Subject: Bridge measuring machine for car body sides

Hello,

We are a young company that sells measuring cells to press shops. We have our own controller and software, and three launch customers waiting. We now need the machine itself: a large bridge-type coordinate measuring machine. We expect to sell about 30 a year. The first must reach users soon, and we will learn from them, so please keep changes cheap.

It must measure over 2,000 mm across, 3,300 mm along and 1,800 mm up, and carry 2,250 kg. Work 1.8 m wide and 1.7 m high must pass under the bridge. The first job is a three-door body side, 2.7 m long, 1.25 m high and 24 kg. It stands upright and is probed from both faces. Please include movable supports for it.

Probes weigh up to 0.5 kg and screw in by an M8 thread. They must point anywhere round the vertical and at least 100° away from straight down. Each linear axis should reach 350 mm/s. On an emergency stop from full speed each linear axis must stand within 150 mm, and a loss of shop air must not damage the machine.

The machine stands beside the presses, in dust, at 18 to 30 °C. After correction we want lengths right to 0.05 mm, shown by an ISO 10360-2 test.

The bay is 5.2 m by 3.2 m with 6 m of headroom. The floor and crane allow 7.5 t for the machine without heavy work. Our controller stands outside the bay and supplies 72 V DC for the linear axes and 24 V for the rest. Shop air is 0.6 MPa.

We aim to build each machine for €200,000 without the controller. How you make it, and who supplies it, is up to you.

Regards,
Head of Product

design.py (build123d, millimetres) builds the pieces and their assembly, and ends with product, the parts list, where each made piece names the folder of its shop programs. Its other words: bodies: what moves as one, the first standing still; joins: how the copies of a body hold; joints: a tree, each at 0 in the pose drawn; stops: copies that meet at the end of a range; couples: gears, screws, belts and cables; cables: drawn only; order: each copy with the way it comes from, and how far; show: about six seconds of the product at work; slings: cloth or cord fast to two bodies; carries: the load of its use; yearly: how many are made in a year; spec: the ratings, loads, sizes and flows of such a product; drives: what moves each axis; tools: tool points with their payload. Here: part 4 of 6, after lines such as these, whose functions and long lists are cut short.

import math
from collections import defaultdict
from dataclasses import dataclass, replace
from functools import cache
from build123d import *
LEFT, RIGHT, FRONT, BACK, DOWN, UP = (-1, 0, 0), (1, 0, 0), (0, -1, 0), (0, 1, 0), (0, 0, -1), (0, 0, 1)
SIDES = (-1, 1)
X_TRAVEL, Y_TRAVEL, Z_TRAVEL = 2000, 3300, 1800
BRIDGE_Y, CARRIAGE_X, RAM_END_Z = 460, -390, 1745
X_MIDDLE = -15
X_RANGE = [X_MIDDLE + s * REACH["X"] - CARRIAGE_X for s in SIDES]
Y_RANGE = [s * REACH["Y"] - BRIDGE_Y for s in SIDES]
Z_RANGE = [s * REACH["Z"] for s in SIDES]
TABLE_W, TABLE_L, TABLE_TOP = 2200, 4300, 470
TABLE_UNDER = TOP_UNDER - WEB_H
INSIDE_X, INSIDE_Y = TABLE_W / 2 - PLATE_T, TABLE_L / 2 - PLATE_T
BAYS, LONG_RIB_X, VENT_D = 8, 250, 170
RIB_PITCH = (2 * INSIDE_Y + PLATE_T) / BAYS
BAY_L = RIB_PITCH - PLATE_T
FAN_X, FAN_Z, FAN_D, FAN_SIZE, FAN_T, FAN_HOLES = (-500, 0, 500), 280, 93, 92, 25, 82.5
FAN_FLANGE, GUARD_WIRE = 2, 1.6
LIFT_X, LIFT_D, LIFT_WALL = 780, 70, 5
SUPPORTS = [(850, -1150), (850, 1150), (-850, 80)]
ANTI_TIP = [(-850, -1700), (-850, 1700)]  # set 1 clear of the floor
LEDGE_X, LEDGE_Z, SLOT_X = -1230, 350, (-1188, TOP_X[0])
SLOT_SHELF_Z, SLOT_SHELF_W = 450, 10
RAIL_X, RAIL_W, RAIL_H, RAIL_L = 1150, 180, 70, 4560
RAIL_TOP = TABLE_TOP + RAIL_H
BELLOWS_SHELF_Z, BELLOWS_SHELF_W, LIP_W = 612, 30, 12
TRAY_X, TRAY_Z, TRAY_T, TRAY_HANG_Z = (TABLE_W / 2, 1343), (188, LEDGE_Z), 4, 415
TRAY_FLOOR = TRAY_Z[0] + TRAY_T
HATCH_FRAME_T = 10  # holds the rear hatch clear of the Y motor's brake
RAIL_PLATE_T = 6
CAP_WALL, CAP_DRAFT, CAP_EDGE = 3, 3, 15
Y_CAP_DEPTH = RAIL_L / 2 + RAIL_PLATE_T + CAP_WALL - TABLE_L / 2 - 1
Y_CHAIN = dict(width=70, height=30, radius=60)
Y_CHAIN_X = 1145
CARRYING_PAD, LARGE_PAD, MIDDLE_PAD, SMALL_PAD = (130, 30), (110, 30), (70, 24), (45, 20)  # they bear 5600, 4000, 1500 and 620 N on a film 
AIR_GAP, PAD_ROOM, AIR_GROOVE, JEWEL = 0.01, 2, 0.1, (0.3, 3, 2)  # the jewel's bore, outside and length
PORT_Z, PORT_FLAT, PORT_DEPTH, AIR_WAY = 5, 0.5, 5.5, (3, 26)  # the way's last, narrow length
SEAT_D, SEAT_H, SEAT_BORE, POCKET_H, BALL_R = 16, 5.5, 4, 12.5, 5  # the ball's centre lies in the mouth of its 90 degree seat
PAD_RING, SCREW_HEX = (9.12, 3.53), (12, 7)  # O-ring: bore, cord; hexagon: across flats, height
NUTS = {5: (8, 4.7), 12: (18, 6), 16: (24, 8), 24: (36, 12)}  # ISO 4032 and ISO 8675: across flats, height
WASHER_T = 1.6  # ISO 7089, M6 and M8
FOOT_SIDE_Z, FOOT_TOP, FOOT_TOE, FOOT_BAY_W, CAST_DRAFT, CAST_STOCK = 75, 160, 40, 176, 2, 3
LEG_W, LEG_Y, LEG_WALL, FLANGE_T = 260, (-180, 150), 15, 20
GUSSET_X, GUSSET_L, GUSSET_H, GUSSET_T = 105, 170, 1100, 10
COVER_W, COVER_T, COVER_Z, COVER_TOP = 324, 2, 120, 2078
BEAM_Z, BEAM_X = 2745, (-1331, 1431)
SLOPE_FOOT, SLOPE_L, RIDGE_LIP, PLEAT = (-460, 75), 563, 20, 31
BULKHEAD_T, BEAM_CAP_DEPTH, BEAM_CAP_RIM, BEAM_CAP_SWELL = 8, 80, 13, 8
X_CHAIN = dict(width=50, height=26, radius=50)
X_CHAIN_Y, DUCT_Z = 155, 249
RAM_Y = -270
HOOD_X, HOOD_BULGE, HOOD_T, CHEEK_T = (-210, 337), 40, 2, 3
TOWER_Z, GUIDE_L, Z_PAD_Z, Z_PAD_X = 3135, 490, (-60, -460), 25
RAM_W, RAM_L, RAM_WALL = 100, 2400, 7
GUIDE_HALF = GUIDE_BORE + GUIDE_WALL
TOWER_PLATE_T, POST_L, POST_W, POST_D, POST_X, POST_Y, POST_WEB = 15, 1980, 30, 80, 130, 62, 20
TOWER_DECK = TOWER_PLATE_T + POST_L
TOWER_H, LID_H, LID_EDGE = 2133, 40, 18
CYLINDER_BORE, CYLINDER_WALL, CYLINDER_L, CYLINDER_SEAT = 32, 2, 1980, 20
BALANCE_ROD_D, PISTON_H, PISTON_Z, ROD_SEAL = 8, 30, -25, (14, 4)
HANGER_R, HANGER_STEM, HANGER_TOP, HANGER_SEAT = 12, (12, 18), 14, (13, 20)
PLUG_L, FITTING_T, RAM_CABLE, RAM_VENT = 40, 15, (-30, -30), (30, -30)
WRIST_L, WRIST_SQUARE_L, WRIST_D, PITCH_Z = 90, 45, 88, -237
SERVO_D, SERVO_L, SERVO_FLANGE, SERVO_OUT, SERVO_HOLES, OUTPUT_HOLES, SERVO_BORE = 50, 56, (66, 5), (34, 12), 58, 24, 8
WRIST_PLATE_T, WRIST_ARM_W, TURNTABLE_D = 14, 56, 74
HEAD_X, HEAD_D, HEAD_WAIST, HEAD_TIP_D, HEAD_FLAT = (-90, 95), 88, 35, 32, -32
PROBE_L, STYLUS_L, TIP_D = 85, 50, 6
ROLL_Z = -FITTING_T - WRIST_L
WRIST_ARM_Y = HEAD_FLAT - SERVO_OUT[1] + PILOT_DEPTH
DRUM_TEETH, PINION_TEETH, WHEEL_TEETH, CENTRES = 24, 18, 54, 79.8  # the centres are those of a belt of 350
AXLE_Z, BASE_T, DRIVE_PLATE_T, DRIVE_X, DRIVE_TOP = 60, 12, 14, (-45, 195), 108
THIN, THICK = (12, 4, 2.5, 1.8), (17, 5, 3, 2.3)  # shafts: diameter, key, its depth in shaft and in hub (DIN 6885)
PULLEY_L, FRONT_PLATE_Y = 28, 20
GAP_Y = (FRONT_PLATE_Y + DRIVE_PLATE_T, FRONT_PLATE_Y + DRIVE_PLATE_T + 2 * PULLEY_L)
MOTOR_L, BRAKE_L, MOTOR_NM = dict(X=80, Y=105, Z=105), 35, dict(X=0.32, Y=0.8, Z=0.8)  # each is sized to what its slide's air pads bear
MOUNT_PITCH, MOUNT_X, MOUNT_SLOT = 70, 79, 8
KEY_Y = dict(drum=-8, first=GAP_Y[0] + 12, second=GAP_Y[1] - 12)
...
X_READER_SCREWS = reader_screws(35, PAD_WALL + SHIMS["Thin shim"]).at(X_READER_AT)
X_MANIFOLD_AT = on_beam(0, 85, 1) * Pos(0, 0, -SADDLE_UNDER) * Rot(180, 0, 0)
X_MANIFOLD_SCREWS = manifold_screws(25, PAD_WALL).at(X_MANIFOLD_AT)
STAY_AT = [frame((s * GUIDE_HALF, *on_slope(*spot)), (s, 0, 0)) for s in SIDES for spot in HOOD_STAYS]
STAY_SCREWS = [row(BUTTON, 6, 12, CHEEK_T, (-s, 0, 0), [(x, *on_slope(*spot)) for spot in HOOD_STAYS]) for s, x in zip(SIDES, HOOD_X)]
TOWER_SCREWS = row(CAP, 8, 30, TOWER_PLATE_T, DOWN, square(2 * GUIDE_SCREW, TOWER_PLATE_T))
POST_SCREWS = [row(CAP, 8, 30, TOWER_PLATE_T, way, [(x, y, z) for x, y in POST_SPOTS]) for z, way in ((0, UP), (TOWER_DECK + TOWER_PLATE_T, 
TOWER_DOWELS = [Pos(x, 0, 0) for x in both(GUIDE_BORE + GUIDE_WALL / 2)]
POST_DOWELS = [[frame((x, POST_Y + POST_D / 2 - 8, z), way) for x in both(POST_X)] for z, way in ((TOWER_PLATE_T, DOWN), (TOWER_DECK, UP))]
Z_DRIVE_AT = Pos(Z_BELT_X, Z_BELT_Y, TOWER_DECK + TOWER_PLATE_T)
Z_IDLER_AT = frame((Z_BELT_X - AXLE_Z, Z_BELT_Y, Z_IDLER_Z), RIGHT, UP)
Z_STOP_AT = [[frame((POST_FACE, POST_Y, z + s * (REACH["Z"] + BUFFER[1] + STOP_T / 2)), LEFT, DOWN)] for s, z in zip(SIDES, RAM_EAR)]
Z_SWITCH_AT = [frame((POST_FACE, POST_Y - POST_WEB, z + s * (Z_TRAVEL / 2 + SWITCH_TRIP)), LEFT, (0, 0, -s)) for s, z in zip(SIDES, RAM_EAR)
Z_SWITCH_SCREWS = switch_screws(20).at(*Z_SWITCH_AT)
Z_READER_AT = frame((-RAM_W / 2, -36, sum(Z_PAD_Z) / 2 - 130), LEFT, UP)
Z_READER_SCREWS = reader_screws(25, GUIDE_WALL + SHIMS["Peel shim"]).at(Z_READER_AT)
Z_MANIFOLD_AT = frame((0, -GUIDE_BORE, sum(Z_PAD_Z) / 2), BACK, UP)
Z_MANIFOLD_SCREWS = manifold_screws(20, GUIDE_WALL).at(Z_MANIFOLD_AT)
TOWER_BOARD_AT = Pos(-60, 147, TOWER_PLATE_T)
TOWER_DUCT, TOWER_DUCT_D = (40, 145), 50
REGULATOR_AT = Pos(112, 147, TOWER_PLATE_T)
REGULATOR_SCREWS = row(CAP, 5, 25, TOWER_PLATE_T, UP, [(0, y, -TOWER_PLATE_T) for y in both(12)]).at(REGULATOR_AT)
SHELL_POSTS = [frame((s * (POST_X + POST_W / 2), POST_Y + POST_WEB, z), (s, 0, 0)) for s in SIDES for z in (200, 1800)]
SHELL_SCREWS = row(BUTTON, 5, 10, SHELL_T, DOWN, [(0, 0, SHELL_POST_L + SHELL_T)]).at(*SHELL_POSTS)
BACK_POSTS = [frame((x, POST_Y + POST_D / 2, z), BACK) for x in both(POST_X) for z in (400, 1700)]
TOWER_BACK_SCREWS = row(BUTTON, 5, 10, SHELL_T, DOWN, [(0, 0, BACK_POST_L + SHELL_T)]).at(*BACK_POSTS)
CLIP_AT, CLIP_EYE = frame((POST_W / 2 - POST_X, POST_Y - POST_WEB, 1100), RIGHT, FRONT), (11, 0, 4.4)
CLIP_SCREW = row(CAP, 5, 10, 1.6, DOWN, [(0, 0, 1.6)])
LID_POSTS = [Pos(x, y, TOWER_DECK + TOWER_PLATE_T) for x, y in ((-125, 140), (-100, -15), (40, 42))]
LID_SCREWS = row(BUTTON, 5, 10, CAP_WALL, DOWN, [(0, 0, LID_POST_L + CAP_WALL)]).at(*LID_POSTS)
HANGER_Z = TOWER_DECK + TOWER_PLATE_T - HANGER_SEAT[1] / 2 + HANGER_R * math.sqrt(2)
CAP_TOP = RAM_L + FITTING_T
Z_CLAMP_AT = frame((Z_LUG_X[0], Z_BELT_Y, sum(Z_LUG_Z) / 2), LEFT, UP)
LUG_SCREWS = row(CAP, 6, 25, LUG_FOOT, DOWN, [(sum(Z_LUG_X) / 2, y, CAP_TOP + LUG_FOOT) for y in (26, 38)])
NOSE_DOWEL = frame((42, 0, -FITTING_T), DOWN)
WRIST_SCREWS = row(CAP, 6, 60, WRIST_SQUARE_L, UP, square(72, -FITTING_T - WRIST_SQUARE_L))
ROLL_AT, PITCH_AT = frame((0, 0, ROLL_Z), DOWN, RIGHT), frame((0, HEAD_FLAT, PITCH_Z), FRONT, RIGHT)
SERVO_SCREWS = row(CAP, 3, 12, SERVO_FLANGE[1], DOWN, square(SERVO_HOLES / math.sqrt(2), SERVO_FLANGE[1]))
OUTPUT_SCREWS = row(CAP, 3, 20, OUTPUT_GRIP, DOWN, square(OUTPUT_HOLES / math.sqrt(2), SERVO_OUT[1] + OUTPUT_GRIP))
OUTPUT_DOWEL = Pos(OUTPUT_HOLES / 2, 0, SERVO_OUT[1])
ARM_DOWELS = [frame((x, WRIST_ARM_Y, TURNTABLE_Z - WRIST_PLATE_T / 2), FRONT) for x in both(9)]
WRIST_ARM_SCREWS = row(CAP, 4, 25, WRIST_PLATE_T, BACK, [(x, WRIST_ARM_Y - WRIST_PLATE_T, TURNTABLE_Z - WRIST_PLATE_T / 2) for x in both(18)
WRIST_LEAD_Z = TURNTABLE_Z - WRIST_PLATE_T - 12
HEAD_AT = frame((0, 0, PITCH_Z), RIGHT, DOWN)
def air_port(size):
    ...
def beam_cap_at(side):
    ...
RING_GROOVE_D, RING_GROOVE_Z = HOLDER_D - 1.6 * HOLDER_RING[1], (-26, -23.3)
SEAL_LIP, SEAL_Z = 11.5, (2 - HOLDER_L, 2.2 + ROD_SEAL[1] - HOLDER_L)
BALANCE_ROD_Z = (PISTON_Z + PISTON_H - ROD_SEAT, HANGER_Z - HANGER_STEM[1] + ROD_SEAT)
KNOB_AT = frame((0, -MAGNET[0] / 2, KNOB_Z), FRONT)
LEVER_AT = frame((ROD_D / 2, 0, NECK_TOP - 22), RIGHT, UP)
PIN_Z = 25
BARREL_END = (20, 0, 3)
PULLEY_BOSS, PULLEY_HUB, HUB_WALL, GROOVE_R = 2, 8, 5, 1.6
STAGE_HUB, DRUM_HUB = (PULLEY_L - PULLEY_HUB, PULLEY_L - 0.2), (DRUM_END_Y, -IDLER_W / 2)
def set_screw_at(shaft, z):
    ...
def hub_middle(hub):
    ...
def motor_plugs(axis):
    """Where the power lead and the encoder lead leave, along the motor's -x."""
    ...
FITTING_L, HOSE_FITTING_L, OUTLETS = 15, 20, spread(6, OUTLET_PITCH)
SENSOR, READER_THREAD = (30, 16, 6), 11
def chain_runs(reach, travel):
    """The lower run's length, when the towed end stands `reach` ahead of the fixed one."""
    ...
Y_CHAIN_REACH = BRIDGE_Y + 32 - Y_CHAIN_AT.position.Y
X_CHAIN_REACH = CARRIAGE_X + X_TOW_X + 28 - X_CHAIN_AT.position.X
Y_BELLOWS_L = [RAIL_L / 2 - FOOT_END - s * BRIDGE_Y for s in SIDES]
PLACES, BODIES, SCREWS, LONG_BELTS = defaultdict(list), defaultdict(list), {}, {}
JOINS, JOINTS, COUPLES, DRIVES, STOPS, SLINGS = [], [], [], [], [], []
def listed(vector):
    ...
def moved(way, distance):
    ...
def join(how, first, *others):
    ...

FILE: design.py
@dataclass
class Bench:
    """Where pieces are put together: the body that they belong to, its origin, and the steps so far."""

    body: str
    origin: Location
    steps: list

    def at(self, place=Location(), body=None):
        return Bench(body or self.body, self.origin * place, self.steps)

    def aside(self, place=Location(), body=None):
        return Bench(body or self.body, self.origin * place, [])

    def copy(self, name, place=Location(), body=None):
        PLACES[name].append(self.origin * place)
        BODIES[body or self.body].append(f"{name}-{len(PLACES[name])}")
        return BODIES[body or self.body][-1]

    def step(self, copies, *path):
        """`path` leads from the place outward."""
        moves = [toward(self.origin, tuple(move)) for move in path]
        way = {"path": [listed(move) for move in moves]} if len(moves) > 1 else {"from": listed(moves[0].normalized()), "travel": round(moves[0].length, 1)} if moves else {}
        self.steps.append({"put": copies, **way})

    def put(self, name, place=Location(), *path):
        copy = self.copy(name, place)
        self.step([copy], *path)
        return copy

    def put_all(self, name, places, *path):
        copies = [self.copy(name, place) for place in places]
        self.step(copies, *path)
        return copies

    def lower(self, name, places, travel, *beyond):
        """Each copy comes in down the z of its place."""
        ways = defaultdict(list)
        for place in places:
            ways[tuple(listed(toward(place, UP)))].append(place)
        return [copy for way, alike in ways.items() for copy in self.put_all(name, alike, moved(way, travel), *beyond)]

    def screw(self, *rows, beyond=()):
        for screws in rows:
            SCREWS[screws.name] = screws
            self.lower(screws.name, screws.places, screws.length + 2, *beyond)

    def dowel(self, name, places, into):
        """Presses dowels in to half their length."""
        length = DOWELS[name][1]
        join("press", into, *self.lower(name, [place * Pos(0, 0, -length / 2) for place in places], max(length, 20)))

    def screw_down(self, screws):
        self.lower("Washer M6", screws.sunk(WASHER_T), 8)
        self.screw(screws)

    def thread_in(self, name, place):
        self.steps.append({"put": [self.copy(name, place)], "in_place": "threaded"})
        return self.steps[-1]["put"][0]

    def bring(self, name, other, *path):
        self.steps.append({"group": name, "steps": other.steps})
        self.step([f"@{name}"], *path)

    def bearing(self, size, place, shaft_body, housing, way):
        """Presses a bearing into its housing, and gives the inner ring."""
        outer, inner = self.copy(f"Outer ring {size}", place), self.copy(f"Inner ring {size}", place, shaft_body)
        self.step([outer, inner], moved(way, 15))
        join("press", housing, outer)
        return inner

    def hinge(self, name, on, x=0):
        JOINTS.append({"name": name, "type": "hinge", "on": on, "moves": name, "at": listed((self.origin * Pos(x, 0, AXLE_Z)).position), "axis": listed(toward(self.origin, BACK))})


def on_axle(x, y, way=BACK):
    return frame((x, y, AXLE_Z), way, UP)


MOTORS = dict(X=("Small motor", "Small rotor"), Y=("Motor", "Rotor"), Z=("Motor", "Rotor"))
BELT_EFFICIENCY, PEAK_CURRENT = 0.9, 1.5  # the amplifiers give no more than that, times the rated current


def side_plate(bench, k, drum, lay):
    """With the drum shaft's bearing and, in its bush, the layshaft's; gives the inner rings."""
    inward, outward = (BACK, FRONT)[k], (FRONT, BACK)[k]
    plate, bush = bench.put(("Motor plate", "Bearing plate")[k]), bench.aside()
    rings = [bench.bearing(6003, on_axle(0, GAP_Y[k], outward), drum.body, plate, inward)]
    rings.append(bush.bearing(6201, on_axle(CENTRES, GAP_Y[k], outward), lay.body, bush.put("Eccentric bush", BUSH_AT[k]), inward))
    bench.bring(f"bush {len(PLACES['Eccentric bush'])}", bush, moved(inward, 20))
    bench.lower("Set screw M5x30", [BUSH_LOCKS[k] * Pos(0, 0, JACK_L)], JACK_L + 2)
    return rings


def belt_drive(bench, axis, *path):
    """Builds a drive aside and screws it down; gives its drum."""
    unit, back, up = bench.aside(), moved(BACK, 70), moved(UP, 20)
    drum, lay, rotor = (unit.at(body=f"{axis} {name}") for name in ("drum", "layshaft", "rotor"))
    rings = side_plate(unit, 0, drum, lay)
    shafts = [drum.put("Drum shaft", on_axle(0, 0), back), lay.put("Layshaft", on_axle(CENTRES, 0), back)]
    case, armature = unit.copy(MOTORS[axis][0], MOTOR_AT), rotor.copy(MOTORS[axis][1], on_axle(2 * CENTRES, FRONT_PLATE_Y))
    unit.step([case, armature], moved(FRONT, 50))
    unit.lower("Nut M5", [frame(place.position, BACK, RIGHT) for place in MOTOR_SCREWS.sunk(MOTOR_SCREWS.grip)], 12)
    unit.screw(MOTOR_SCREWS)
    for shaft, name, x, keys in ((drum, "Wide key", 0, ("drum", "second")), (lay, "Key", CENTRES, ("first", "second")), (rotor, "Key", 2 * CENTRES, ("first",))):
        shaft.put_all(name, [on_axle(x, KEY_Y[key]) for key in keys], up)

    def pulley_on(shaft, name, place, hub, way):
        copy = shaft.put(name, place, moved(way, 70))
        shaft.lower("Set screw M4x5", [place * set_screw_at(THICK if shaft is drum else THIN, hub_middle(hub))], 8)
        return copy

    first = [pulley_on(shaft, name, on_axle(x, GAP_Y[0]), STAGE_HUB, BACK) for shaft, name, x in ((rotor, "Pinion pulley", 2 * CENTRES), (lay, "Wheel pulley", CENTRES))]
    second = [pulley_on(shaft, name, on_axle(x, GAP_Y[1], FRONT), STAGE_HUB, BACK) for shaft, name, x in ((lay, "Pinion pulley", CENTRES), (drum, "Drum wheel", 0))]
    wheel = pulley_on(drum, "Drum", on_axle(0, 0), DRUM_HUB, FRONT)
    middle = (PULLEY_BOSS + PULLEY_L - PULLEY_HUB) / 2
    # A stage belt is endless, and goes on together with its two pulleys
    belts = [unit.thread_in("Stage belt", frame((x, y, AXLE_Z), BACK, RIGHT)) for x, y in ((CENTRES, GAP_Y[0] + middle), (0, GAP_Y[1] - middle))]
    unit.put_all("Drive pillar", [frame((x, GAP_Y[0], z), BACK) for x, z in PILLARS], back)
    lid = unit.aside()
    rings += side_plate(lid, 1, drum, lay)
    unit.bring(f"{axis} bearing plate", lid, back)
    for ring, shaft in zip(rings, shafts * 2):
        join("press", shaft, ring)
    unit.screw(*PILLAR_SCREWS)
    unit.put("Drive base", Location(), moved(DOWN, 20))
    unit.screw(*PLATE_SCREWS)
    bench.bring(f"{axis} drive", unit, *path)
    bench.screw_down(MOUNT_SCREWS)
    for k, shaft in enumerate((drum, lay, rotor)):
        bench.hinge(shaft.body, bench.body, k * CENTRES)
    COUPLES.append({"follows": lay.body, "drive": drum.body, "between": second, "belt": belts[1]})
    COUPLES.append({"follows": rotor.body, "drive": lay.body, "between": first, "belt": belts[0]})
    rated = BELT_EFFICIENCY * MOTOR_NM[axis] * (WHEEL_TEETH / PINION_TEETH) ** 2 * math.radians(DRUM_RATIO) * 1000
    DRIVES.append({"joint": axis, "by": [case, armature], "rated": int(rated), "peak": int(PEAK_CURRENT * rated), "speed": 430, "brake": True})
    return wheel


def belt_idler(bench, axis, *path):
    unit, half = bench.aside(), IDLER_W / 2
    unit.put("Idler fork")
    roller = unit.aside(body=f"{axis} idler")
    wheel = roller.put("Idler", on_axle(0, 0))
    rings = [roller.bearing(6000, on_axle(0, s * half, (0, -s, 0)), bench.body, wheel, (0, s, 0)) for s in SIDES]
    unit.bring(f"{axis} roller", roller, moved(UP, 50))
    unit.put_all("Shim ring", [on_axle(0, s * half, (0, s, 0)) for s in SIDES], moved(UP, 50))
    join("press", unit.put("Idler pin", on_axle(0, -FORK_W / 2), moved(BACK, FORK_W + 2)), *rings)
    unit.lower("Set screw M4x5", [PIN_LOCK_AT], 10)
    bench.bring(f"{axis} idler fork", unit, *path)
    bench.screw_down(FORK_SCREWS)
    tensioner = bench.aside(TENSION_AT)
    tensioner.put("Tension block")
    tensioner.lower("Set screw M5x30", JACK_AT, JACK_L + 2)
    bench.bring(f"{axis} tension block", tensioner, moved(UP, 30))
    bench.screw(TENSION_SCREW.at(TENSION_AT))
    bench.hinge(roller.body, bench.body)
    return wheel


def belt_clamp(bench, place):
    clamp = bench.lower("Belt clamp", [place], 12)[0]
    bench.screw(CLAMP_SCREWS.at(place))
    return clamp


def long_belt(bench, axis, drive_at, idler_at, drum, idler, clamp):
    start, end = ((place * Pos(0, 0, AXLE_Z)).position for place in (drive_at, idler_at))
    belt = bench.thread_in(f"{axis} belt", frame(start, toward(drive_at, BACK), end - start))
    LONG_BELTS[axis] = (end - start).length
    COUPLES.append({"follows": f"{axis} drum", "drive": axis, "ratio": -DRUM_RATIO, "between": [drum, clamp], "belt": belt})
    COUPLES.append({"follows": f"{axis} idler", "drive": f"{axis} drum", "between": [idler, drum], "belt": belt})


def end_stops(bench, axis, ends, reach, meets):
    """At the low end and at the high end; the buffers face each other."""
    inner = math.copysign(1, toward(ends[0][0], RIGHT).dot(ends[1][0].position - ends[0][0].position))
    for places, s, at, striker in zip(ends, (inner, -inner), reach, meets):
        for place in places:
            stop = bench.aside(place)
            stop.put("Stop block")
            buffer = stop.lower("Buffer" if axis == "Z" else "Long buffer", [frame((s * STOP_T / 2, 0, STOP_Z), (s, 0, 0))], 20)[0]
            bench.bring(f"stop {len(PLACES['Stop block'])}", stop, toward(place, UP) * 60)
            bench.screw(STOP_SCREWS.at(place))
        STOPS.append({"joint": axis, "at": at, "between": [striker, buffer]})


def fit_switches(bench, places, screws, shim=None):
    if shim:
        bench.lower(shim, places, 10)
    bench.lower("Limit switch", [place * Pos(0, 0, SHIMS.get(shim, 0)) for place in places], 10)
    bench.screw(screws)


PAD_NAMES = {CARRYING_PAD: "Carrying pad", LARGE_PAD: "Large pad", MIDDLE_PAD: "Middle pad", SMALL_PAD: "Small pad"}


def set_pad(bench, pad, *path):
    """Fills a pad and brings it to its place; `path` is in the pad's own directions."""
    unit = bench.aside(pad.place * Pos(0, 0, AIR_GAP))
    body = unit.put(PAD_NAMES[pad.size])
    unit.lower("Air fitting", [air_port(pad.size)], 8)
    join("glue", body, unit.put("Jewel", Pos(0, 0, spoke_depth(pad.size)), moved(DOWN, 6)))
    if pad.spring:
        unit.lower(pad.spring, [Pos(0, 0, pad.size[1] - POCKET_H)], 15)
    seat = unit.lower("Sprung seat" if pad.spring else "Fixed seat", [Pos(0, 0, pad.seat_top)], 15)[0]
    if not pad.spring:
        join("glue", body, seat)
    join("press", body, *unit.lower("Pad O-ring", [Pos(0, 0, pad.seat_top + PAD_RING[1] / 2)], 8))
    bench.at(pad.place).bring(f"pad {len(PLACES['Air fitting'])}", unit, *path)


def pad_screws(bench, pads):
    thread = pads[0].thread
    bench.lower("Long pad screw" if thread == 16 else "Short pad screw", [pad.place * Pos(0, 0, AIR_GAP + pad.seat_top) for pad in pads], 36)
    bench.lower(f"Nut M{thread}", [pad.place * Pos(0, 0, pad.wall[1]) for pad in pads], 20)


def hang_pads(bench, pads, way_out=None):
    """The pads are pushed onto their screws, and come to the guide with their carrier. The screws are then set, and locked."""
    pad_screws(bench, pads)
    for pad in pads:
        set_pad(bench, pad, moved(DOWN, POCKET_H), *([way_out(pad)] if way_out else []))


def fit_board(bench, place):
    bench.lower("Board standoff", [place * post for post in BOARD_POSTS], 8)
    bench.lower("Interface board", [place * Pos(0, 0, BOARD_LIFT)], 20)
    bench.screw(BOARD_SCREWS.at(place))


def fit_reader(bench, place, shim, screws, *beyond):
    bench.put(shim, place * Pos(0, 0, READER_TOP), toward(place, DOWN) * 20, *beyond)
    bench.put("Read head", place, toward(place, DOWN) * 20, *beyond)
    bench.screw(screws)


def fit_earth(bench, place):
    bench.lower("Ring terminal", [place], 10)
    bench.screw(EARTH_SCREW.at(place))


def stick(bench, name, places, onto):
    join("glue", onto, *bench.lower(name, places, 10))


# Those of rail and beam lie at the quarters of their scale, in the lanes between the pads
RAIL_SENSORS = [frame((RAIL_X - SIDE_LANE, Y_READER_AT.position.Y + y, RAIL_TOP), UP, BACK) for y in both(Y_TRAVEL / 4)]
BEAM_SENSORS = [on_beam(X_MIDDLE + s * X_TRAVEL / 4, up, s) for s, up in zip(SIDES, (165, 40))]
LEG_SENSORS = [frame((0, y, 1400), (0, s, 0), UP) for s, y in zip(SIDES, LEG_Y)]
RAM_SENSOR = frame((25, -RAM_W / 2, RAM_L - 55), FRONT, UP)  # on the length that never enters the guide
GUIDE_SENSORS = [frame((s * GUIDE_HALF, 40, -215), (s, 0, 0), UP) for s in SIDES]


def build_table(floor):
    below = moved(DOWN, 420)
    left = floor.put("Left top plate")
    right = floor.put("Right top plate", Location(), moved(RIGHT, 50))
    ribs = floor.put_all("Cross rib", [Pos(0, y, 0) for y in spread(BAYS - 1, RIB_PITCH)], below)
    webs = floor.put_all("Long rib", [Pos(x, y, 0) for x in both(LONG_RIB_X) for y in spread(BAYS, RIB_PITCH)], below)
    tubes = floor.put_all("Lifting tube", [frame((x, s * INSIDE_Y, FAN_Z), (0, -s, 0)) for s in SIDES for x in both(LIFT_X)], below)
    soles = [floor.put(f"{side} sole flat", Location(), below) for side in ("Left", "Right")]
    sides = [floor.put(f"{side} side plate", Location(), below) for side in ("Left", "Right")]
    ends = [floor.put("Front plate", Location(), moved(FRONT, 50)), floor.put("Rear plate", Location(), moved(BACK, 50))]
    join("weld", left, right, sides[0], *ribs, *ends, *webs[:BAYS], floor.put("Slot strip", Location(), moved(LEFT, 150)))
    join("weld", right, sides[1], *ribs, *ends, *webs[BAYS:])
    join("weld", sides[0], *ends, floor.put("Track shelf", Location(), moved(LEFT, 150)))
    join("weld", sides[1], *ends)
    for k in (0, 1):
        join("weld", soles[k], sides[k], *ribs)
        for wall in (ends[k], ribs[-k]):
            join("weld", wall, *tubes[2 * k : 2 * k + 2])
    walls = [ends[0], *ribs, ends[1]]
    for k, wall in enumerate(walls):
        join("weld", wall, *[web for n, web in enumerate(webs) if n % BAYS in (k - 1, k)])
    for k, bottom in enumerate(floor.put_all("Bottom plate", [Pos(0, y, 0) for y in spread(BAYS, RIB_PITCH)], moved(DOWN, 30))):
        join("weld", bottom, *soles, *walls[k : k + 2], *webs[k::BAYS])
    for k, (x, y) in enumerate(SUPPORTS + ANTI_TIP):
        mount = floor.aside(Pos(x, y, (x, y) in ANTI_TIP))
        mount.put("Levelling mount")
        mount.lower("Nut M24", [Pos(0, 0, TABLE_UNDER - NUTS[24][1] - ((x, y) in ANTI_TIP))], 70)
        floor.bring(f"support {k + 1}", mount, moved(DOWN, 60))
    floor.put_all("Fan", FAN_AT, moved(FRONT, 30))
    floor.put_all("Fan guard", FAN_AT, moved(FRONT, 10))
    floor.screw(FAN_SCREWS.at(*FAN_AT))
    floor.lower("Air unit", [AIR_UNIT_AT], 20)
    floor.lower("Air tank", [TANK_AT], 20)
    floor.screw(AIR_UNIT_SCREWS, TANK_SCREWS.at(TANK_AT))
    fit_earth(floor, EARTH_AT[1])
    floor.put("Track", Location(), moved(LEFT, 150))
    floor.screw(TRACK_SCREWS)
    floor.dowel("Dowel", RAIL_DOWELS, right)
    rail = floor.put("Rail", Location(), moved(UP, 30))
    floor.screw(RAIL_SCREWS)
    stick(floor, "Y scale", [frame((RAIL_X + Y_READER_AT.position.X, Y_READER_AT.position.Y, RAIL_TOP), UP, BACK)], rail)
    stick(floor, "Temperature sensor", RAIL_SENSORS, rail)


def build_tray(floor):
    rear, front = floor.aside(), floor.aside()
    halves = [rear.put("Rear tray"), front.put("Front tray")]
    join("weld", halves[0], rear.put("Connector panel", Location(), moved(BACK, 20)), rear.put("Drive seat", Y_DRIVE_AT * Pos(MOUNT_X, 0, 0), moved(UP, 250)))
    join("weld", halves[1], front.put("Tray end", Location(), moved(FRONT, 20)), front.put("Drive seat", Y_IDLER_AT * Rot(0, 0, 180), moved(UP, 20), moved(LEFT, 40), moved(UP, 230)))
    fit_earth(rear, EARTH_AT[0])
    front.screw_down(TRAY_END_SCREW)
    drum = belt_drive(rear.at(Y_DRIVE_AT), "Y", moved(UP, 6), moved(FRONT, 260))
    idler = belt_idler(front.at(Y_IDLER_AT), "Y", moved(UP, 250))
    fit_board(rear, BASE_BOARD_AT)
    for name, place in zip(SOCKETS, SOCKET_AT):
        rear.lower(name, [place], 25)
    rear.screw(*SOCKET_SCREWS)
    rear.lower("Sensor socket", [SENSOR_SOCKET_AT], 12)
    rear.lower("Cable gland", GLAND_AT, 12)
    rear.thread_in("Y cable chain", Y_CHAIN_AT)
    rear.screw(chain_screws(Y_CHAIN_AT))
    floor.bring("rear tray", rear, moved(RIGHT, 300))
    floor.bring("front tray", front, moved(FRONT, TABLE_L / 2 + 10))
    floor.screw(TRAY_SCREWS)
    join("press", *floor.lower("Large grommet", [FAN_LEAD_AT * Pos(0, 0, TRAY_T)], 20), "Right side plate-1")
    return drum, idler


def build_foot(bench):
    foot = bench.aside()
    casting = foot.put("Drive foot")
    foot.lower("Manifold", [Y_MANIFOLD_AT], 20)
    foot.screw(Y_MANIFOLD_SCREWS)
    fit_reader(foot, Y_READER_AT, "Thick shim", Y_READER_SCREWS)
    foot.dowel("Dowel", LEG_DOWELS, casting)
    hang_pads(foot, CARRYING_PADS)
    bench.bring("foot", foot, moved(UP, 100))
    for k, (place, pads) in enumerate(zip(CHEEK_AT, CHEEK_PADS)):
        cheek = bench.aside()
        cheek.put("Outer cheek" if place.position.X > 0 else "Inner cheek", place)
        hang_pads(cheek, pads)
        bench.bring(f"cheek {k + 1}", cheek, toward(place, RIGHT) * 60)
    bench.screw(CHEEK_SCREWS.at(*CHEEK_AT))
    for k, (place, pad) in enumerate(zip(CHEEK_AT[2:], HOLD_DOWN_PADS)):
        hook = bench.aside()
        hook.put("Hook plate", place)
        hang_pads(hook, [pad])
        bench.bring(f"hook {k + 1}", hook, moved(DOWN, 30), moved(RIGHT, 200))
    bench.screw(HOOK_SCREWS.at(*CHEEK_AT[2:]))
    arm = bench.aside()
    join("weld", arm.put("Drive arm"), arm.put("Arm tube", Location(), moved(RIGHT, 20)))
    clamp = belt_clamp(arm, Y_CLAMP_AT)
    bench.bring("drive arm", arm, moved(UP, 135), moved(RIGHT, 200))
    bench.screw(ARM_SCREWS)
    bench.put("Y tow bracket", Location(), moved(UP, 15), moved(BACK, 100), moved(RIGHT, 280))
    bench.screw(TOW_SCREWS)
    for place in FRAME_AT:
        bench.at(place).put("Foot frame", Location(), moved(FRONT, 20))
    bench.screw(FRAME_SCREWS.at(*FRAME_AT))
    return clamp


def build_legs(bench, slim):
    leg, above = bench.aside(), moved(UP, 50)
    sole, column = leg.put("Leg sole"), leg.put("Drive leg", Location(), above)
    gussets = leg.put_all("Leg gusset", [Pos(x, LEG_Y[1], FOOT_TOP + FLANGE_T) for x in both(GUSSET_X)], moved(BACK, 250))
    head = leg.put("Leg head", Location(), above)
    join("weld", column, sole, head, *gussets)
    join("weld", sole, *gussets)
    stick(leg, "Temperature sensor", LEG_SENSORS, column)
    leg.lower("Cover standoff", COVER_POSTS, 10)
    leg.dowel("Dowel", LEG_HEAD_DOWELS, head)
    bench.bring("drive leg", leg, above)
    for s in SIDES:
        bench.screw(LEG_SCREWS.only(lambda p: p.Y * s > 0), beyond=[moved(BACK, s * 400)])
    cover = bench.aside()
    join("weld", cover.put("Leg cover side", Pos(COVER_T - COVER_W, 0, 0)), *[cover.put(f"Leg cover {end}", Location(), moved(RIGHT, 20)) for end in ("front", "back")])
    bench.bring("leg cover", cover, moved(LEFT, COVER_W + 10))
    bench.put("Leg cover side", Location(), moved(RIGHT, 50))
    bench.screw(COVER_SCREWS)
    set_pad(slim, SLIM_PAD, moved(UP, 1), moved(BACK, 200))
    leg, shoe = slim.aside(), slim.aside()
    join("weld", leg.put("Slim leg"), leg.put("Slim sole", Location(), -above), leg.put("Slim head", Location(), above))
    join("press", *leg.lower("Small grommet", [SLIM_HOSE_AT], 12), "Slim leg-1")
    shoe.put("Shoe")
    pad_screws(shoe, [SLIM_PAD])
    leg.bring("shoe", shoe, -above)
    leg.screw(SHOE_SCREWS)
    slim.bring("slim leg", leg, moved(UP, 100))


def build_beam(bench, foot, slim):
    girder = bench.aside()
    under, seat = Bench(foot.body, foot.origin, girder.steps), foot.aside()
    section = girder.put("Beam")
    stick(girder, "X scale", [frame((X_MIDDLE, 0, 0), DOWN, RIGHT)], section)
    stick(girder, "Temperature sensor", BEAM_SENSORS, section)
    seat.dowel("Dowel", LEG_BEAM_DOWELS, seat.put("Beam seat"))
    under.bring("beam seat", seat, moved(DOWN, 30))
    under.screw(LEG_BEAM_SCREWS)
    bench.bring("beam", girder, moved(UP, 50))
    foot.screw(LEG_HEAD_SCREWS)
    slim.screw(SLIM_BEAM_SCREWS)


def build_carriage(bench):
    saddle, strap = bench.aside(), bench.aside()
    saddle.dowel("Dowel", GUIDE_DOWELS, saddle.put("Saddle"))
    saddle.lower("Manifold", [X_MANIFOLD_AT], 20)
    saddle.screw(X_MANIFOLD_SCREWS)
    hang_pads(saddle, SADDLE_PADS, lambda pad: toward(pad.place.inverse(), DOWN) * SADDLE_TOP)
    clamp = belt_clamp(saddle, X_CLAMP_AT)
    bench.bring("saddle", saddle, moved(UP, 400))
    strap.put("Strap")
    fit_reader(strap, X_READER_AT, "Thin shim", X_READER_SCREWS)
    hang_pads(strap, STRAP_PADS)
    bench.bring("strap", strap, moved(DOWN, 50))
    bench.screw(STRAP_SCREWS)
    return clamp


def build_ram(bench, tower):
    ram, sleeve, rod, below = bench.aside(), bench.aside(), tower.aside(), moved(DOWN, RAM_L)
    cap = ram.put("Ram cap")
    ram.lower("Cable gland", [Pos(*RAM_CABLE, CAP_TOP)], 12)
    cylinder = ram.put("Balance cylinder", Pos(0, 0, RAM_L - CYLINDER_SEAT - CYLINDER_L), moved(DOWN, 40))
    ceramic = sleeve.put("Ram")
    stick(sleeve, "Temperature sensor", [RAM_SENSOR], ceramic)
    ram.bring("ram tube", sleeve, below)
    nose = ram.put("Ram nose", Location(), moved(DOWN, 60))
    join("glue", cap, cylinder, ceramic)
    join("glue", ceramic, nose)
    ram.dowel("Small dowel", [NOSE_DOWEL], nose)
    stick(ram, "Z scale", [Pos(0, 0, TOWER_Z - RAM_END_Z) * Z_READER_AT], ceramic)
    rod.put("Balance rod", Pos(0, 0, BALANCE_ROD_Z[0]))
    rod.put("Piston", Pos(0, 0, PISTON_Z), moved(DOWN, 20))  # both of the rod's threads go in with sealant
    ram.bring("piston", rod, moved(UP, RAM_L / 2))
    holder = bench.aside(Pos(0, 0, CAP_TOP))
    plug = holder.put("Seal holder")
    join("press", plug, holder.put("Rod seal", Pos(0, 0, SEAL_Z[1] - ROD_SEAL[1]), moved(DOWN, 10)), holder.thread_in("Holder O-ring", Pos(0, 0, sum(RING_GROOVE_Z) / 2)))
    ram.bring("seal holder", holder, moved(UP, RAM_L / 2))
    lug = ram.aside()
    lug.put("Belt lug")
    clamp = belt_clamp(lug, Z_CLAMP_AT)
    ram.bring("belt lug", lug, moved(UP, 20))
    ram.screw(LUG_SCREWS)
    bench.bring("ram", ram, moved(UP, 1500))
    return clamp


def build_tower(bench, carriage, ram):
    guide, base = bench.aside(), bench.aside()
    sleeve = guide.put("Ram guide")
    guide.put("Manifold", Z_MANIFOLD_AT, moved(BACK, 20), moved(UP, 400))
    guide.screw(Z_MANIFOLD_SCREWS)
    fit_reader(guide, Z_READER_AT, "Peel shim", Z_READER_SCREWS, moved(DOWN, 200))
    hang_pads(guide, RAM_PADS, lambda pad: moved(LEFT, 150))
    stick(guide, "Temperature sensor", GUIDE_SENSORS, sleeve)
    guide.dowel("Small dowel", TOWER_DOWELS, sleeve)
    bench.bring("ram guide", guide, moved(FRONT, 100))
    carriage.screw(GUIDE_SCREWS)
    carriage.lower("Short stay", STAY_AT[:2], 15)
    carriage.lower("Long stay", STAY_AT[2:], 15)
    base.put("Tower base")
    base.lower("Balance regulator", [REGULATOR_AT], 20)
    base.screw(REGULATOR_SCREWS)
    fit_board(base, TOWER_BOARD_AT)
    bench.bring("tower base", base, moved(UP, 50))
    bench.screw(TOWER_SCREWS)
    clamp = build_ram(ram, bench)
    left, right = bench.aside(), bench.aside()
    left.dowel("Small dowel", [end[0] for end in POST_DOWELS], left.put("Left tower post"))
    idler = belt_idler(left.at(Z_IDLER_AT), "Z", moved(UP, 30))
    left.lower("Cable clip", [CLIP_AT], 10)
    left.screw(CLIP_SCREW.at(CLIP_AT))
    right.dowel("Small dowel", [end[1] for end in POST_DOWELS], right.put("Right tower post"))
    fit_switches(right, Z_SWITCH_AT, Z_SWITCH_SCREWS)
    end_stops(right, "Z", Z_STOP_AT, Z_RANGE, ["Ram cap-1"] * 2)
    bench.bring("left post", left, moved(UP, 12), moved(LEFT, 150))
    bench.bring("right post", right, moved(UP, 12), moved(RIGHT, 150))
    keeper = Pos(0, 0, TOWER_DECK - WASHER_T - 0.3)
    bench.put("Lock nut M8", keeper * FLIP, moved(UP, 30))
    bench.put("Washer M8", keeper, moved(UP, 30))
    bench.put("Tower deck", Location(), moved(UP, 50))
    bench.screw(*POST_SCREWS)
    bench.lower("Rod hanger", [Pos(0, 0, HANGER_Z)], 40)
    bench.lower("Hose fitting", [Pos(0, 0, HANGER_Z + HANGER_TOP)], 10)
    drum = belt_drive(bench.at(Z_DRIVE_AT), "Z", moved(UP, 50))
    long_belt(bench, "Z", Z_DRIVE_AT, Z_IDLER_AT, drum, idler, clamp)
    bench.lower("Shell standoff", SHELL_POSTS, 10)
    bench.lower("Back standoff", BACK_POSTS, 10)
    bench.lower("Lid standoff", LID_POSTS, 10)


def build_wrist(ram):
    roll, pitch = ram.aside(body="roll"), ram.aside(body="pitch")
    pitch.put("Wrist head", HEAD_AT)
    servos = [[pitch.copy("Servo case", PITCH_AT), pitch.copy("Servo output", PITCH_AT, "roll")]]
    pitch.step(servos[0], moved(FRONT, 60))
    pitch.screw(SERVO_SCREWS.at(PITCH_AT))
    arm = roll.put("Wrist arm")
    roll.bring("wrist head", pitch, moved(BACK, 30))
    roll.dowel("Wrist dowel", [PITCH_AT * OUTPUT_DOWEL], arm)
    roll.screw(OUTPUT_SCREWS.at(PITCH_AT))
    wrist = ram.aside()
    wrist.put("Wrist housing")
    servos.append([wrist.copy("Servo case", ROLL_AT), wrist.copy("Servo output", ROLL_AT, "roll")])
    wrist.step(servos[1], moved(DOWN, 60))
    wrist.screw(SERVO_SCREWS.at(ROLL_AT))
    ram.bring("wrist housing", wrist, moved(DOWN, 30))
    ram.screw(WRIST_SCREWS, beyond=[moved(DOWN, 150)])
    turning, head = ram.at(body="roll"), ram.at(HEAD_AT, "pitch")
    turning.dowel("Wrist dowel", [ROLL_AT * OUTPUT_DOWEL, *ARM_DOWELS], turning.put("Wrist turntable", Location(), moved(DOWN, 30)))
    turning.screw(OUTPUT_SCREWS.at(ROLL_AT))
    ram.bring("wrist arm", roll, moved(FRONT, 120))
    turning.screw(WRIST_ARM_SCREWS)
    head.lower("Probe", [Pos(0, 0, HEAD_X[1])], 12)
    head.lower("Stylus", [Pos(0, 0, HEAD_X[1] + PROBE_L)], 8)
    for joint, pair in (("roll", servos[1]), ("pitch", servos[0][::-1])):
        DRIVES.append({"joint": joint, "by": pair, "rated": 1.5, "peak": 3.3, "speed": 90, "brake": True})

def build_beam_housing(bench, carriage, clamp):
    drum = belt_drive(bench.at(X_DRIVE_AT), "X", moved(UP, 50))
    idler = belt_idler(bench.at(X_IDLER_AT), "X", moved(UP, 50))
    long_belt(bench, "X", X_DRIVE_AT, X_IDLER_AT, drum, idler, clamp)
    fit_switches(bench, X_SWITCH_AT, X_SWITCH_SCREWS, "Thin shim")
    end_stops(bench, "X", X_STOP_AT, X_RANGE, ["Saddle-1"] * 2)
    fit_board(bench, BRIDGE_BOARD_AT)
    for s, side in zip(SIDES, ("Left", "Right")):
        bench.put(f"{side} bulkhead", Location(), moved(RIGHT, s * 20))
    bench.screw(*BEAM_END_SCREWS)
    bench.put("Chain duct", Location(), moved(BACK, 100))
    bench.screw(*DUCT_SCREWS)
    bench.thread_in("X cable chain", X_CHAIN_AT)
    bench.screw(X_CHAIN_SCREWS)
    carriage.put("X tow bracket", Location(), moved(UP, 200))
    carriage.screw(X_TOW_SCREWS)
    bench.put("Front strip", Location(), moved(FRONT, 200))
    bench.put("Ridge strip", Location(), moved(BACK, 300))
    bench.screw(*STRIP_SCREWS, *RIDGE_SCREWS)


def build_covers(floor, beam, carriage, tower):
    # The bellows' end frames hold by hook-and-loop tape and pull off by hand
    for side in ("Left", "Right"):
        beam.put(f"{side} rear cover", Location(), moved(BACK, 450))
    beam.screw(ROOF_SCREWS, BACK_SCREWS)
    hood, out = carriage.aside(), Vector(0, -1, 1).normalized()
    skin = hood.put("Hood")
    cheeks = hood.put_all("Hood cheek", [Pos(x, 0, 0) for x in (HOOD_X[0], HOOD_X[1] - CHEEK_T)], -out * 100)
    join("weld", skin, *cheeks)
    carriage.bring("hood", hood, out * 600)
    carriage.screw(*STAY_SCREWS)
    tower.put("Tower shell", Location(), moved(UP, 100), moved(FRONT, 400))
    tower.put("Tower back", Location(), moved(UP, 120), moved(BACK, 100))
    tower.screw(SHELL_SCREWS, TOWER_BACK_SCREWS)
    tower.put("Tower lid", Pos(0, 0, TOWER_H - LID_H), moved(UP, 60))
    tower.screw(LID_SCREWS)
    for s, side, start in zip(SIDES, ("left", "right"), (BEAM_X[0], CARRIAGE_X + HOOD_X[1])):
        k = s > 0
        bellows = beam.put(f"Pleated bellows X {side}", frame((start, *on_slope(SLOPE_L / 2, -PLEAT - 1)), out, RIGHT), out * 60)
        join("glue", bellows, f"{side.title()} bulkhead-1", cheeks[k])
        SLINGS.append([bellows, "bridge", "carriage"])
        beam.lower("Cap standoff", BEAM_CAP_SCREWS[k].sunk(BEAM_CAP_SWELL + CAP_WALL), 10)
        beam.put(f"{side.title()} beam cap", beam_cap_at(s), moved(RIGHT, s * 100))
    beam.screw(*BEAM_CAP_SCREWS)
    floor.lower("Hatch frame", HATCH_AT[1:], 10)
    floor.lower("Tray hatch", [HATCH_AT[0], HATCH_AT[1] * Pos(0, 0, HATCH_FRAME_T)], 10)
    floor.screw(HATCH_SCREWS.at(HATCH_AT[0]), REAR_HATCH_SCREWS.at(HATCH_AT[1]))
    floor.put("Ledge cover", Location(), moved(LEFT, 100))
    floor.put("Inner wall", Location(), moved(LEFT, 100))
    floor.put("Outer wall", Location(), moved(RIGHT, 100))
    floor.screw(LEDGE_SCREWS, INNER_WALL_SCREWS, OUTER_WALL_SCREWS)
    for s, end, place in zip(SIDES, ("front", "rear"), RAIL_END_AT):
        k, inward = s > 0, (0, -s, 0)
        slot = floor.put(f"Pleated bellows slot {end}", frame((sum(SLOT_X) / 2, s * INSIDE_Y, SLOT_SHELF_Z), UP, inward), moved(UP, 40))
        join("glue", slot, f"{end.title()} plate-1", "Shoe-1")
        bellows = floor.put(f"Pleated bellows Y {end}", frame((RAIL_X, s * RAIL_L / 2, BELLOWS_SHELF_Z), UP, inward), moved(BACK, s * Y_BELLOWS_L[k]))
        join("glue", bellows, *floor.lower("Rail end plate", [place], 20), f"Foot frame-{k + 1}")
        SLINGS.extend([copy, "frame", "bridge"] for copy in (slot, bellows))
        floor.screw(RAIL_END_SCREWS.at(place))
        floor.lower(f"{end.title()} guideway cap", [place * Pos(0, 0, RAIL_PLATE_T + CAP_WALL - Y_CAP_DEPTH)], 160)
        floor.screw(Y_CAP_SCREWS.at(place))


def build_column(floor, x, y, tube_name, rod_name, rod_top):
    column, cap_z = floor.aside(Pos(x, y, TABLE_TOP)), COLUMN_BASE[1] + COLUMN_TUBES[tube_name]
    foot = column.at(Rot(0, 0, KNOB_TURN))
    base, magnet = foot.put("Column base"), foot.put("Disc magnet", Location(), moved(DOWN, 60))
    pipe = foot.lower(tube_name, [Pos(0, 0, COLUMN_BASE[1])], 60)[0]
    join("press", magnet, *foot.lower("Magnet knob", [KNOB_AT], 35))
    cap_at = Pos(0, 0, cap_z) * Rot(0, 0, -25 if x > 0 else 140)
    join("glue", base, magnet, pipe)
    join("glue", pipe, *column.lower("Column cap", [cap_at], 20))
    column.lower(rod_name, [Pos(0, 0, rod_top - TABLE_TOP)], COLUMN_RODS[rod_name])
    column.lower("Clamp lever", [cap_at * LEVER_AT], 25)
    floor.bring(f"column {len(PLACES['Column base'])}", column, moved(UP, 100))
    join("magnet", magnet, "Right top plate-1" if x > 0 else "Left top plate-1")


def build_fixture(floor):
    def locator(x, y, z, tube_name, name, place, way):
        build_column(floor, x, y, tube_name, "Long rod", z - PIN_Z)
        join("glue", BODIES["frame"][-2], *floor.lower("Locator head", [Pos(x, y, z - PIN_Z)], 40))
        pin = floor.put(name, place, way)
        floor.lower("Set screw M6x16", [Pos(x, y, z + PIN_D / 2 + 16)], 22)
        return pin

    rests = []
    for x, y in REST_COLUMNS:
        build_column(floor, x, y, "Short column", "Short rod", SILL_Z - REST_H)
        rests += floor.lower("Magnetic rest", [Pos(x, y, SILL_Z - REST_H)], 15)
    (x, y), z = ARCH_COLUMN, ARCH_Z - PIN_D / 2
    locator(x, y, z, "Middle column", "Rest pin", frame((x - LOCATOR_HEAD[0] / 2, y, z), RIGHT), moved(LEFT, REST_PIN_L + 2))
    pins = [locator(x, y, z, tube_name, name, frame((PANEL_X[1], y, z), RIGHT), moved(LEFT, LOCATOR_PINS[name])) for x, y, tube_name, z, name in LOCATOR_COLUMNS]
    join("magnet", floor.put("Car body side", Location(), moved(UP, 60), moved(FRONT, 3000)), *rests, *pins)


def build():
    floor = Bench("frame", Location(), [])
    foot, slim, beam = (floor.at(place, "bridge") for place in (FOOT_AT, SLIM_AT, BEAM_AT))
    carriage, tower, ram = floor.at(CARRIAGE_AT, "carriage"), floor.at(TOWER_AT, "carriage"), floor.at(RAM_AT, "ram")
    build_table(floor)
    drum, idler = build_tray(floor)
    long_belt(floor, "Y", Y_DRIVE_AT, Y_IDLER_AT, drum, idler, build_foot(foot))
    fit_switches(floor, Y_SWITCH_AT, Y_SWITCH_SCREWS, "Thick shim")
    end_stops(floor, "Y", Y_STOP_AT, Y_RANGE, ["Foot frame-1", "Foot frame-2"])
    build_legs(foot, slim)
    build_beam(beam, foot, slim)
    clamp = build_carriage(carriage)
    build_tower(tower, carriage, ram)
    build_beam_housing(beam, carriage, clamp)
    build_wrist(ram)
    build_covers(floor, beam, carriage, tower)
    build_fixture(floor)
    return floor.steps


ORDER = build()


# ================================================================ Cables and hoses
# The controller's cabinet holds the supplies, five amplifiers, the safety relay and the jog box with the stop button.
# The stop line runs in series through an optocoupler on each board and the trunk's end plug. The stop button, a limit switch,
# low air, a dead board or a pulled plug opens it. The amplifiers then brake at peak current: from 430 mm/s, Y stands after 0.5 s and 105 mm.
# After 0.6 s the relay cuts the 72 V and the 24 V of wrist and brakes, and the brakes of all axes close (stop category 1).
# If the mains fail, the relay drops with them, before the supplies run down, and the brakes alone stop the axes.
# The controller keeps wrist and probe out of the table, the Y housing and the leg.
# Each rail has its fuse in the cabinet, and each board one of 1 A. The axes home on their scales' reference marks. Table and tray have earth screws of their own.
# The three large sockets differ in shell and insert, so that no plug fits another's.
#   72 V, 4.4 A rated and 6.6 A peak for Y and for Z, 1.8 and 2.7 A for X: socket 1, then a screened lead of 1.5 mm2 with earth to each motor.
#   24 V, 1.3 A, switched by the relay: socket 1, then two more cores of each motor's lead, to its brake.
#   24 V, 1 A: socket 2, then the trunk through the base, bridge and tower boards. They feed three fans, six limit switches and the pressure switch.
#   5 V, 0.5 A, made on each board: read heads, motor encoders and temperature sensors, whose readings go back along the trunk (RS-485).
#   The sensor that is clipped to the work plugs into the small socket, which leads to the base board.
#   24 V, 2 A: socket 3, then the wrist lead to the roll servo and its brake, on to the pitch servo and its brake, and the probe.
#   Air, 0.6 MPa: service unit, non-return valve, tank, Y manifold, balance regulator, Z manifold, X manifold; a 4 mm hose to each pad, 8 mm to the balance.
#   31 jewels pass 125 Nl/min, and the balance holds the ram at 0.35 MPa. The pressure switch lies ahead of the tank, and opens at 0.55.
# Outside the chains the leads are tied to the frames every 300; the ties are left out
CABLES = []
POWER, SIGNAL, EARTH, HOSE = "orange rubber", "black rubber", "#9db52b plastic", "blue plastic"
POWER_D, TRUNK_D, WRIST_LEAD_D, LEAD_D, MAIN_D, BRANCH_D = 7, 7, 6, 3.5, 8, 4


def on(body, place, *corners):
    return [(body, (place * Pos(*corner)).position) for corner in corners]


def on_frame(*corners):
    return on("frame", Location(), *corners)


def on_foot(*corners):
    return on("bridge", FOOT_AT, *corners)


def in_housing(*corners):
    return on("bridge", BEAM_AT, *corners)


def on_carriage(*corners):
    return on("carriage", CARRIAGE_AT, *corners)


def in_tower(*corners):
    return on("carriage", TOWER_AT, *corners)


def over_face(side, *spots):
    """On the carriage: along the beam, up its face, and out of it."""
    return on_carriage(*[(on_beam(x, up, side) * Pos(0, 0, out)).position for x, up, out in spots])


def lead(d, finish, *stretches):
    """A cable through its corners, each rounded to a radius of three and a half diameters."""
    corners = [corner for stretch in stretches for corner in stretch]
    ways = [b - a for (_, a), (_, b) in zip(corners, corners[1:])]
    room = [way.length * (0.95 if k in (0, len(ways) - 1) else 0.49) for k, way in enumerate(ways)]
    through = [(*corners[0], ways[0])]
    for k, ((body, p), before, after) in enumerate(zip(corners[1:], ways, ways[1:])):
        back = min(3.5 * d * math.tan(math.radians(before.get_angle(after)) / 2), room[k], room[k + 1])
        through += [(body, p - before.normalized() * back, before), (body, p + after.normalized() * back, after)] if back > 0.5 else [(body, p, after)]
    through.append((*corners[-1], ways[-1]))
    CABLES.append({"d": d, "finish": finish, "through": [[body, [round(v, 1) for v in p], listed(way.normalized())] for body, p, way in through]})


def plug(body, board, name, out=30):
    """From a board's plug outward."""
    z = BOARD_LIFT + BOARD[2] + PLUG_H
    return on(body, board, (*BOARD_PLUGS[name], z), (*BOARD_PLUGS[name], z + out))


def motor_lead(body, drive, axis, k, out):
    spot = Vector(motor_plugs(axis)[k])
    return on(body, drive * MOTOR_AT, spot, spot + moved(LEFT, out))


def switch_lead(body, place, out, shim=None):
    return on(body, place, *[(SWITCH[0] / 2 + x, 0, SHIMS.get(shim, 0) + SWITCH[2] / 2) for x in (0, out)])


def sensor_lead(body, place, out=25):
    return on(body, place, *[(SENSOR[0] / 2 + x, 0, SENSOR[2] / 2) for x in (0, out)])


def pad_port(body, origin, pad, out=28):
    """From the hose's side into a pad's fitting."""
    return on(body, origin * pad.place, *[(pad.size[0] / 2 - PORT_FLAT + FITTING_L + x, 0, PORT_Z) for x in (out, -2)])


def outlet(body, manifold, x, side, out):
    return on(body, manifold, *[(x, side * (MANIFOLD[1] / 2 + y), 11) for y in (-2, out)])


def socket_lead(k, shift=0):
    return on("frame", SOCKET_AT[k], (shift, 0, -18), (shift, 0, -66))


def chain_loop(place, size, reach, travel, lane, fixed, moving):
    back, low = -chain_runs(reach, travel), size["height"] / 2
    arc = [(back - size["radius"] * math.sin(math.radians(a)) * 1.04, lane, low + size["radius"] * (1 - math.cos(math.radians(a)) * 1.04)) for a in (22.5, 67.5, 112.5, 157.5)]
    return on(fixed, place, (120, lane, low), *arc) + on(moving, place, (reach - 60, lane, low + 2 * size["radius"]))


BEYOND_Y = RAIL_L / 2 - 25  # here the leads leave the rail, out of the foot's reach
RISER_X, Y_CHAIN_Z = 149, Y_CHAIN_TOP - Y_CHAIN["height"] / 2
X_CHAIN_Z = X_CHAIN_TOP - X_CHAIN["height"] / 2


def to_bridge(k):
    """Past the Y drive, through the Y chain, and to the foot of the riser."""
    lane, z, y = 24 - 12 * k, TRAY_FLOOR + 9 + 12 * k, 118 - 11 * k
    x = TRAY_X[0] + 11
    past = on_frame((x, 2030, z), (x, 1700, z), (Y_CHAIN_X - lane, 1400, TRAY_FLOOR + Y_CHAIN["height"] / 2))
    return past + chain_loop(Y_CHAIN_AT, Y_CHAIN, Y_CHAIN_REACH, Y_TRAVEL, lane, "frame", "bridge") + on_foot((Y_CHAIN_X - lane - RAIL_X, y, Y_CHAIN_Z), (RISER_X, y, Y_CHAIN_Z))


def leg_top(y, z=-60):
    return in_housing((RAIL_X + RISER_X, y, z))


def into_duct(k):
    x = RAIL_X + RISER_X + 12 * k
    return in_housing((x, 178, -30), (x, 178, 50), (x, 114, 190), (x, 114, 310), (x - 45, X_CHAIN_Y + 15 - 10 * k, 320), (x - 110, X_CHAIN_Y + 15 - 10 * k, DUCT_Z + X_CHAIN["height"] / 2))


def to_tower(k):
    """Through the X chain, over the belt and to a place under the hole in the tower's base; gives the hole too."""
    lane, x, hole = 15 - 10 * k, X_TOW_X + 76 - 9 * k, (TOWER_DUCT[0], TOWER_DUCT[1] + 14 - 9 * k)
    chain = chain_loop(BEAM_AT * X_CHAIN_AT, X_CHAIN, X_CHAIN_REACH, X_TRAVEL, lane, "bridge", "carriage")
    return chain + on_carriage((x, X_CHAIN_Y + lane, X_CHAIN_Z), (x, RAM_Y + hole[1], X_CHAIN_Z)) + in_tower((*hole, X_CHAIN_Z + BEAM_Z - TOWER_Z)), hole


def ram_loop(aside=0):
    """Up the left post to the clip, and in a hanging loop to the front of the ram."""
    x, y, z = (CLIP_AT * Pos(*CLIP_EYE)).position
    rising = [(-100, 60, 420), (x, y, 560), (x, y, z + 50 - aside), (-125, -40, z + 50 - aside)]
    return on("carriage", TOWER_AT * Pos(0, -aside, 0), *rising, (-125, -40, 600), (-100, -52, 550), (-55, -73, 550), (RAM_CABLE[0], -85, 600))


def power_and_wrist():
    lead(POWER_D, POWER, socket_lead(0, 7), on_frame((1200, 2030, 335), (1200, 1900, 335)), motor_lead("frame", Y_DRIVE_AT, "Y", 0, 50)[::-1])
    lead(POWER_D, POWER, socket_lead(0), to_bridge(4), leg_top(74), leg_top(-185), in_housing((1288, -160, 90)), motor_lead("bridge", BEAM_AT * X_DRIVE_AT, "X", 0, 66)[::-1])
    way, hole = to_tower(0)
    tall = in_tower((*hole, 150), (105, 110, 150), (105, 8, 150), (POST_X, 14, 300), (POST_X, 14, 1800), (105, -75, 1950), (105, -75, TOWER_DECK + 75), (15, -75, TOWER_DECK + 75))
    lead(POWER_D, POWER, socket_lead(0, -7), to_bridge(3), leg_top(85, -90), into_duct(0), way, tall, motor_lead("carriage", TOWER_AT * Z_DRIVE_AT, "Z", 0, 50)[::-1])
    way, hole = to_tower(1)
    top = CAP_TOP + 46
    down = on("ram", RAM_AT, (RAM_CABLE[0], -85, top), (*RAM_CABLE, top), (*RAM_CABLE, 350), (0, 0, 150), (0, 0, ROLL_Z + SERVO_L))
    lead(WRIST_LEAD_D, SIGNAL, socket_lead(2), on_frame((1180, 2060, 285)), to_bridge(2), leg_top(96, -90), into_duct(1), way, in_tower((*hole, 200), (-100, hole[1], 300)), ram_loop(), down)
    barrel = lambda k, out: on("frame", EARTH_AT[k], *[Vector(BARREL_END) + moved(RIGHT, x) for x in (out, -8)])
    pin = lambda z: on("frame", SOCKET_AT[0], (0, z, -18), (0, z, -50))
    lead(LEAD_D, EARTH, pin(8), on_frame((1145, 2100, EARTH_AT[0].position.Z)), barrel(0, 25))
    lead(LEAD_D, EARTH, pin(-8), on_frame((1145, 2100, EARTH_AT[1].position.Z)), barrel(1, 55))
    back = WRIST_ARM_Y - WRIST_PLATE_T - 8
    lead(3, SIGNAL, on("ram", RAM_AT, (0, 0, ROLL_Z + SERVO_L)), on("roll", RAM_AT, (0, 0, WRIST_LEAD_Z), (0, back, WRIST_LEAD_Z), (0, back, PITCH_Z)), on("pitch", RAM_AT, (0, HEAD_FLAT + SERVO_L, PITCH_Z)))
    lead(3, SIGNAL, on("pitch", RAM_AT * HEAD_AT, (0, 0, SERVO_D / 2), (0, 0, HEAD_X[1] - 7)))


def base_signals():
    board = lambda name, out=30: plug("frame", BASE_BOARD_AT, name, out)
    lead(TRUNK_D, SIGNAL, on("frame", SOCKET_AT[1], (0, 0, -18), (0, 0, -52)), board("in", 30)[::-1])
    lead(LEAD_D, SIGNAL, motor_lead("frame", Y_DRIVE_AT, "Y", 1, 26), on_frame((1290, 1925, 320), (1245, 2035, 320)), board("encoder")[::-1])
    for end, s, name in ((0, -1, "low"), (1, 1, "high")):
        out = on_frame((1275, s * BEYOND_Y, RAIL_TOP + 20), (1275, s * BEYOND_Y, 385), (1275, s * 2100, 385))
        along = on_frame((1295, -2060, 330), (1328, -2000, 200), (1328, 2028, 200), (1320, 2064, 255)) if s < 0 else on_frame((1202, 2084, 385))
        lead(LEAD_D, SIGNAL, switch_lead("frame", Y_SWITCH_AT[end], BEYOND_Y - abs(Y_SWITCH_AT[end].position.Y) - SWITCH[0] / 2, "Thick shim"), out, along, board(name, 44)[::-1])
    over = on("frame", RAIL_SENSORS[1], (-70, 0, 2), (-30, 0, SENSOR[2] + 3), (30, 0, SENSOR[2] + 3), (80, 4, 2))
    for k, (place, way) in enumerate(zip(RAIL_SENSORS, (over, []))):
        x, y = place.position.X - 4 * (k == 0), BEYOND_Y - 5 * k
        down = on_frame((x, y, RAIL_TOP + 2), (1045, y, RAIL_TOP + 2), (1045, y, 445), (1260 + 5 * k, y, 390), (1260 + 5 * k, 2070 - 12 * k, 390))
        lead(LEAD_D, SIGNAL, sensor_lead("frame", place), way, down, board("first pair", 60)[::-1])
    lead(LEAD_D, SIGNAL, on("frame", SENSOR_SOCKET_AT, (0, 0, -10), (0, 0, -50)), board("second pair", 40)[::-1])
    for k, x in enumerate(FAN_X):
        vent, z = FAN_X[-1] - 8 + 8 * k, FAN_Z - VENT_D / 2 + 8
        inside = on_frame((x, FAN_T - FAN_FLANGE - TABLE_L / 2, FAN_Z - FAN_SIZE / 2 + 1), (x, 80 - INSIDE_Y, FAN_Z - FAN_SIZE / 2 + 1), (x, BAY_L / 2 - INSIDE_Y, z), *[(vent, BAY_L / 2 - INSIDE_Y, z)] * (k < 2), (vent, 1750, z))
        hole = FAN_LEAD_AT.position + Vector(0, 5 * k - 5, 0)
        lead(LEAD_D, SIGNAL, inside, on_frame(hole - Vector(450, 0, 0), hole + Vector(120, 0, 0)), board("aux", 120)[::-1])
    gland = GLAND_AT[1].position
    lead(LEAD_D + 1, SIGNAL, on("frame", AIR_UNIT_AT, (0, 61, 30), (0, 85, 30), (0, 85, 95)), on_frame(gland + Vector(0, 95, 0), gland + Vector(0, -50, 0), (1235, 2048, gland.Z)), board("aux", 28)[::-1])
    lead(TRUNK_D, SIGNAL, board("on", 56), on_frame((1170, 2075, 262)), to_bridge(1), leg_top(107, -75), in_housing((1300, -195, -75), (1300, -195, 80)), plug("bridge", BEAM_AT * BRIDGE_BOARD_AT, "in", 60)[::-1])
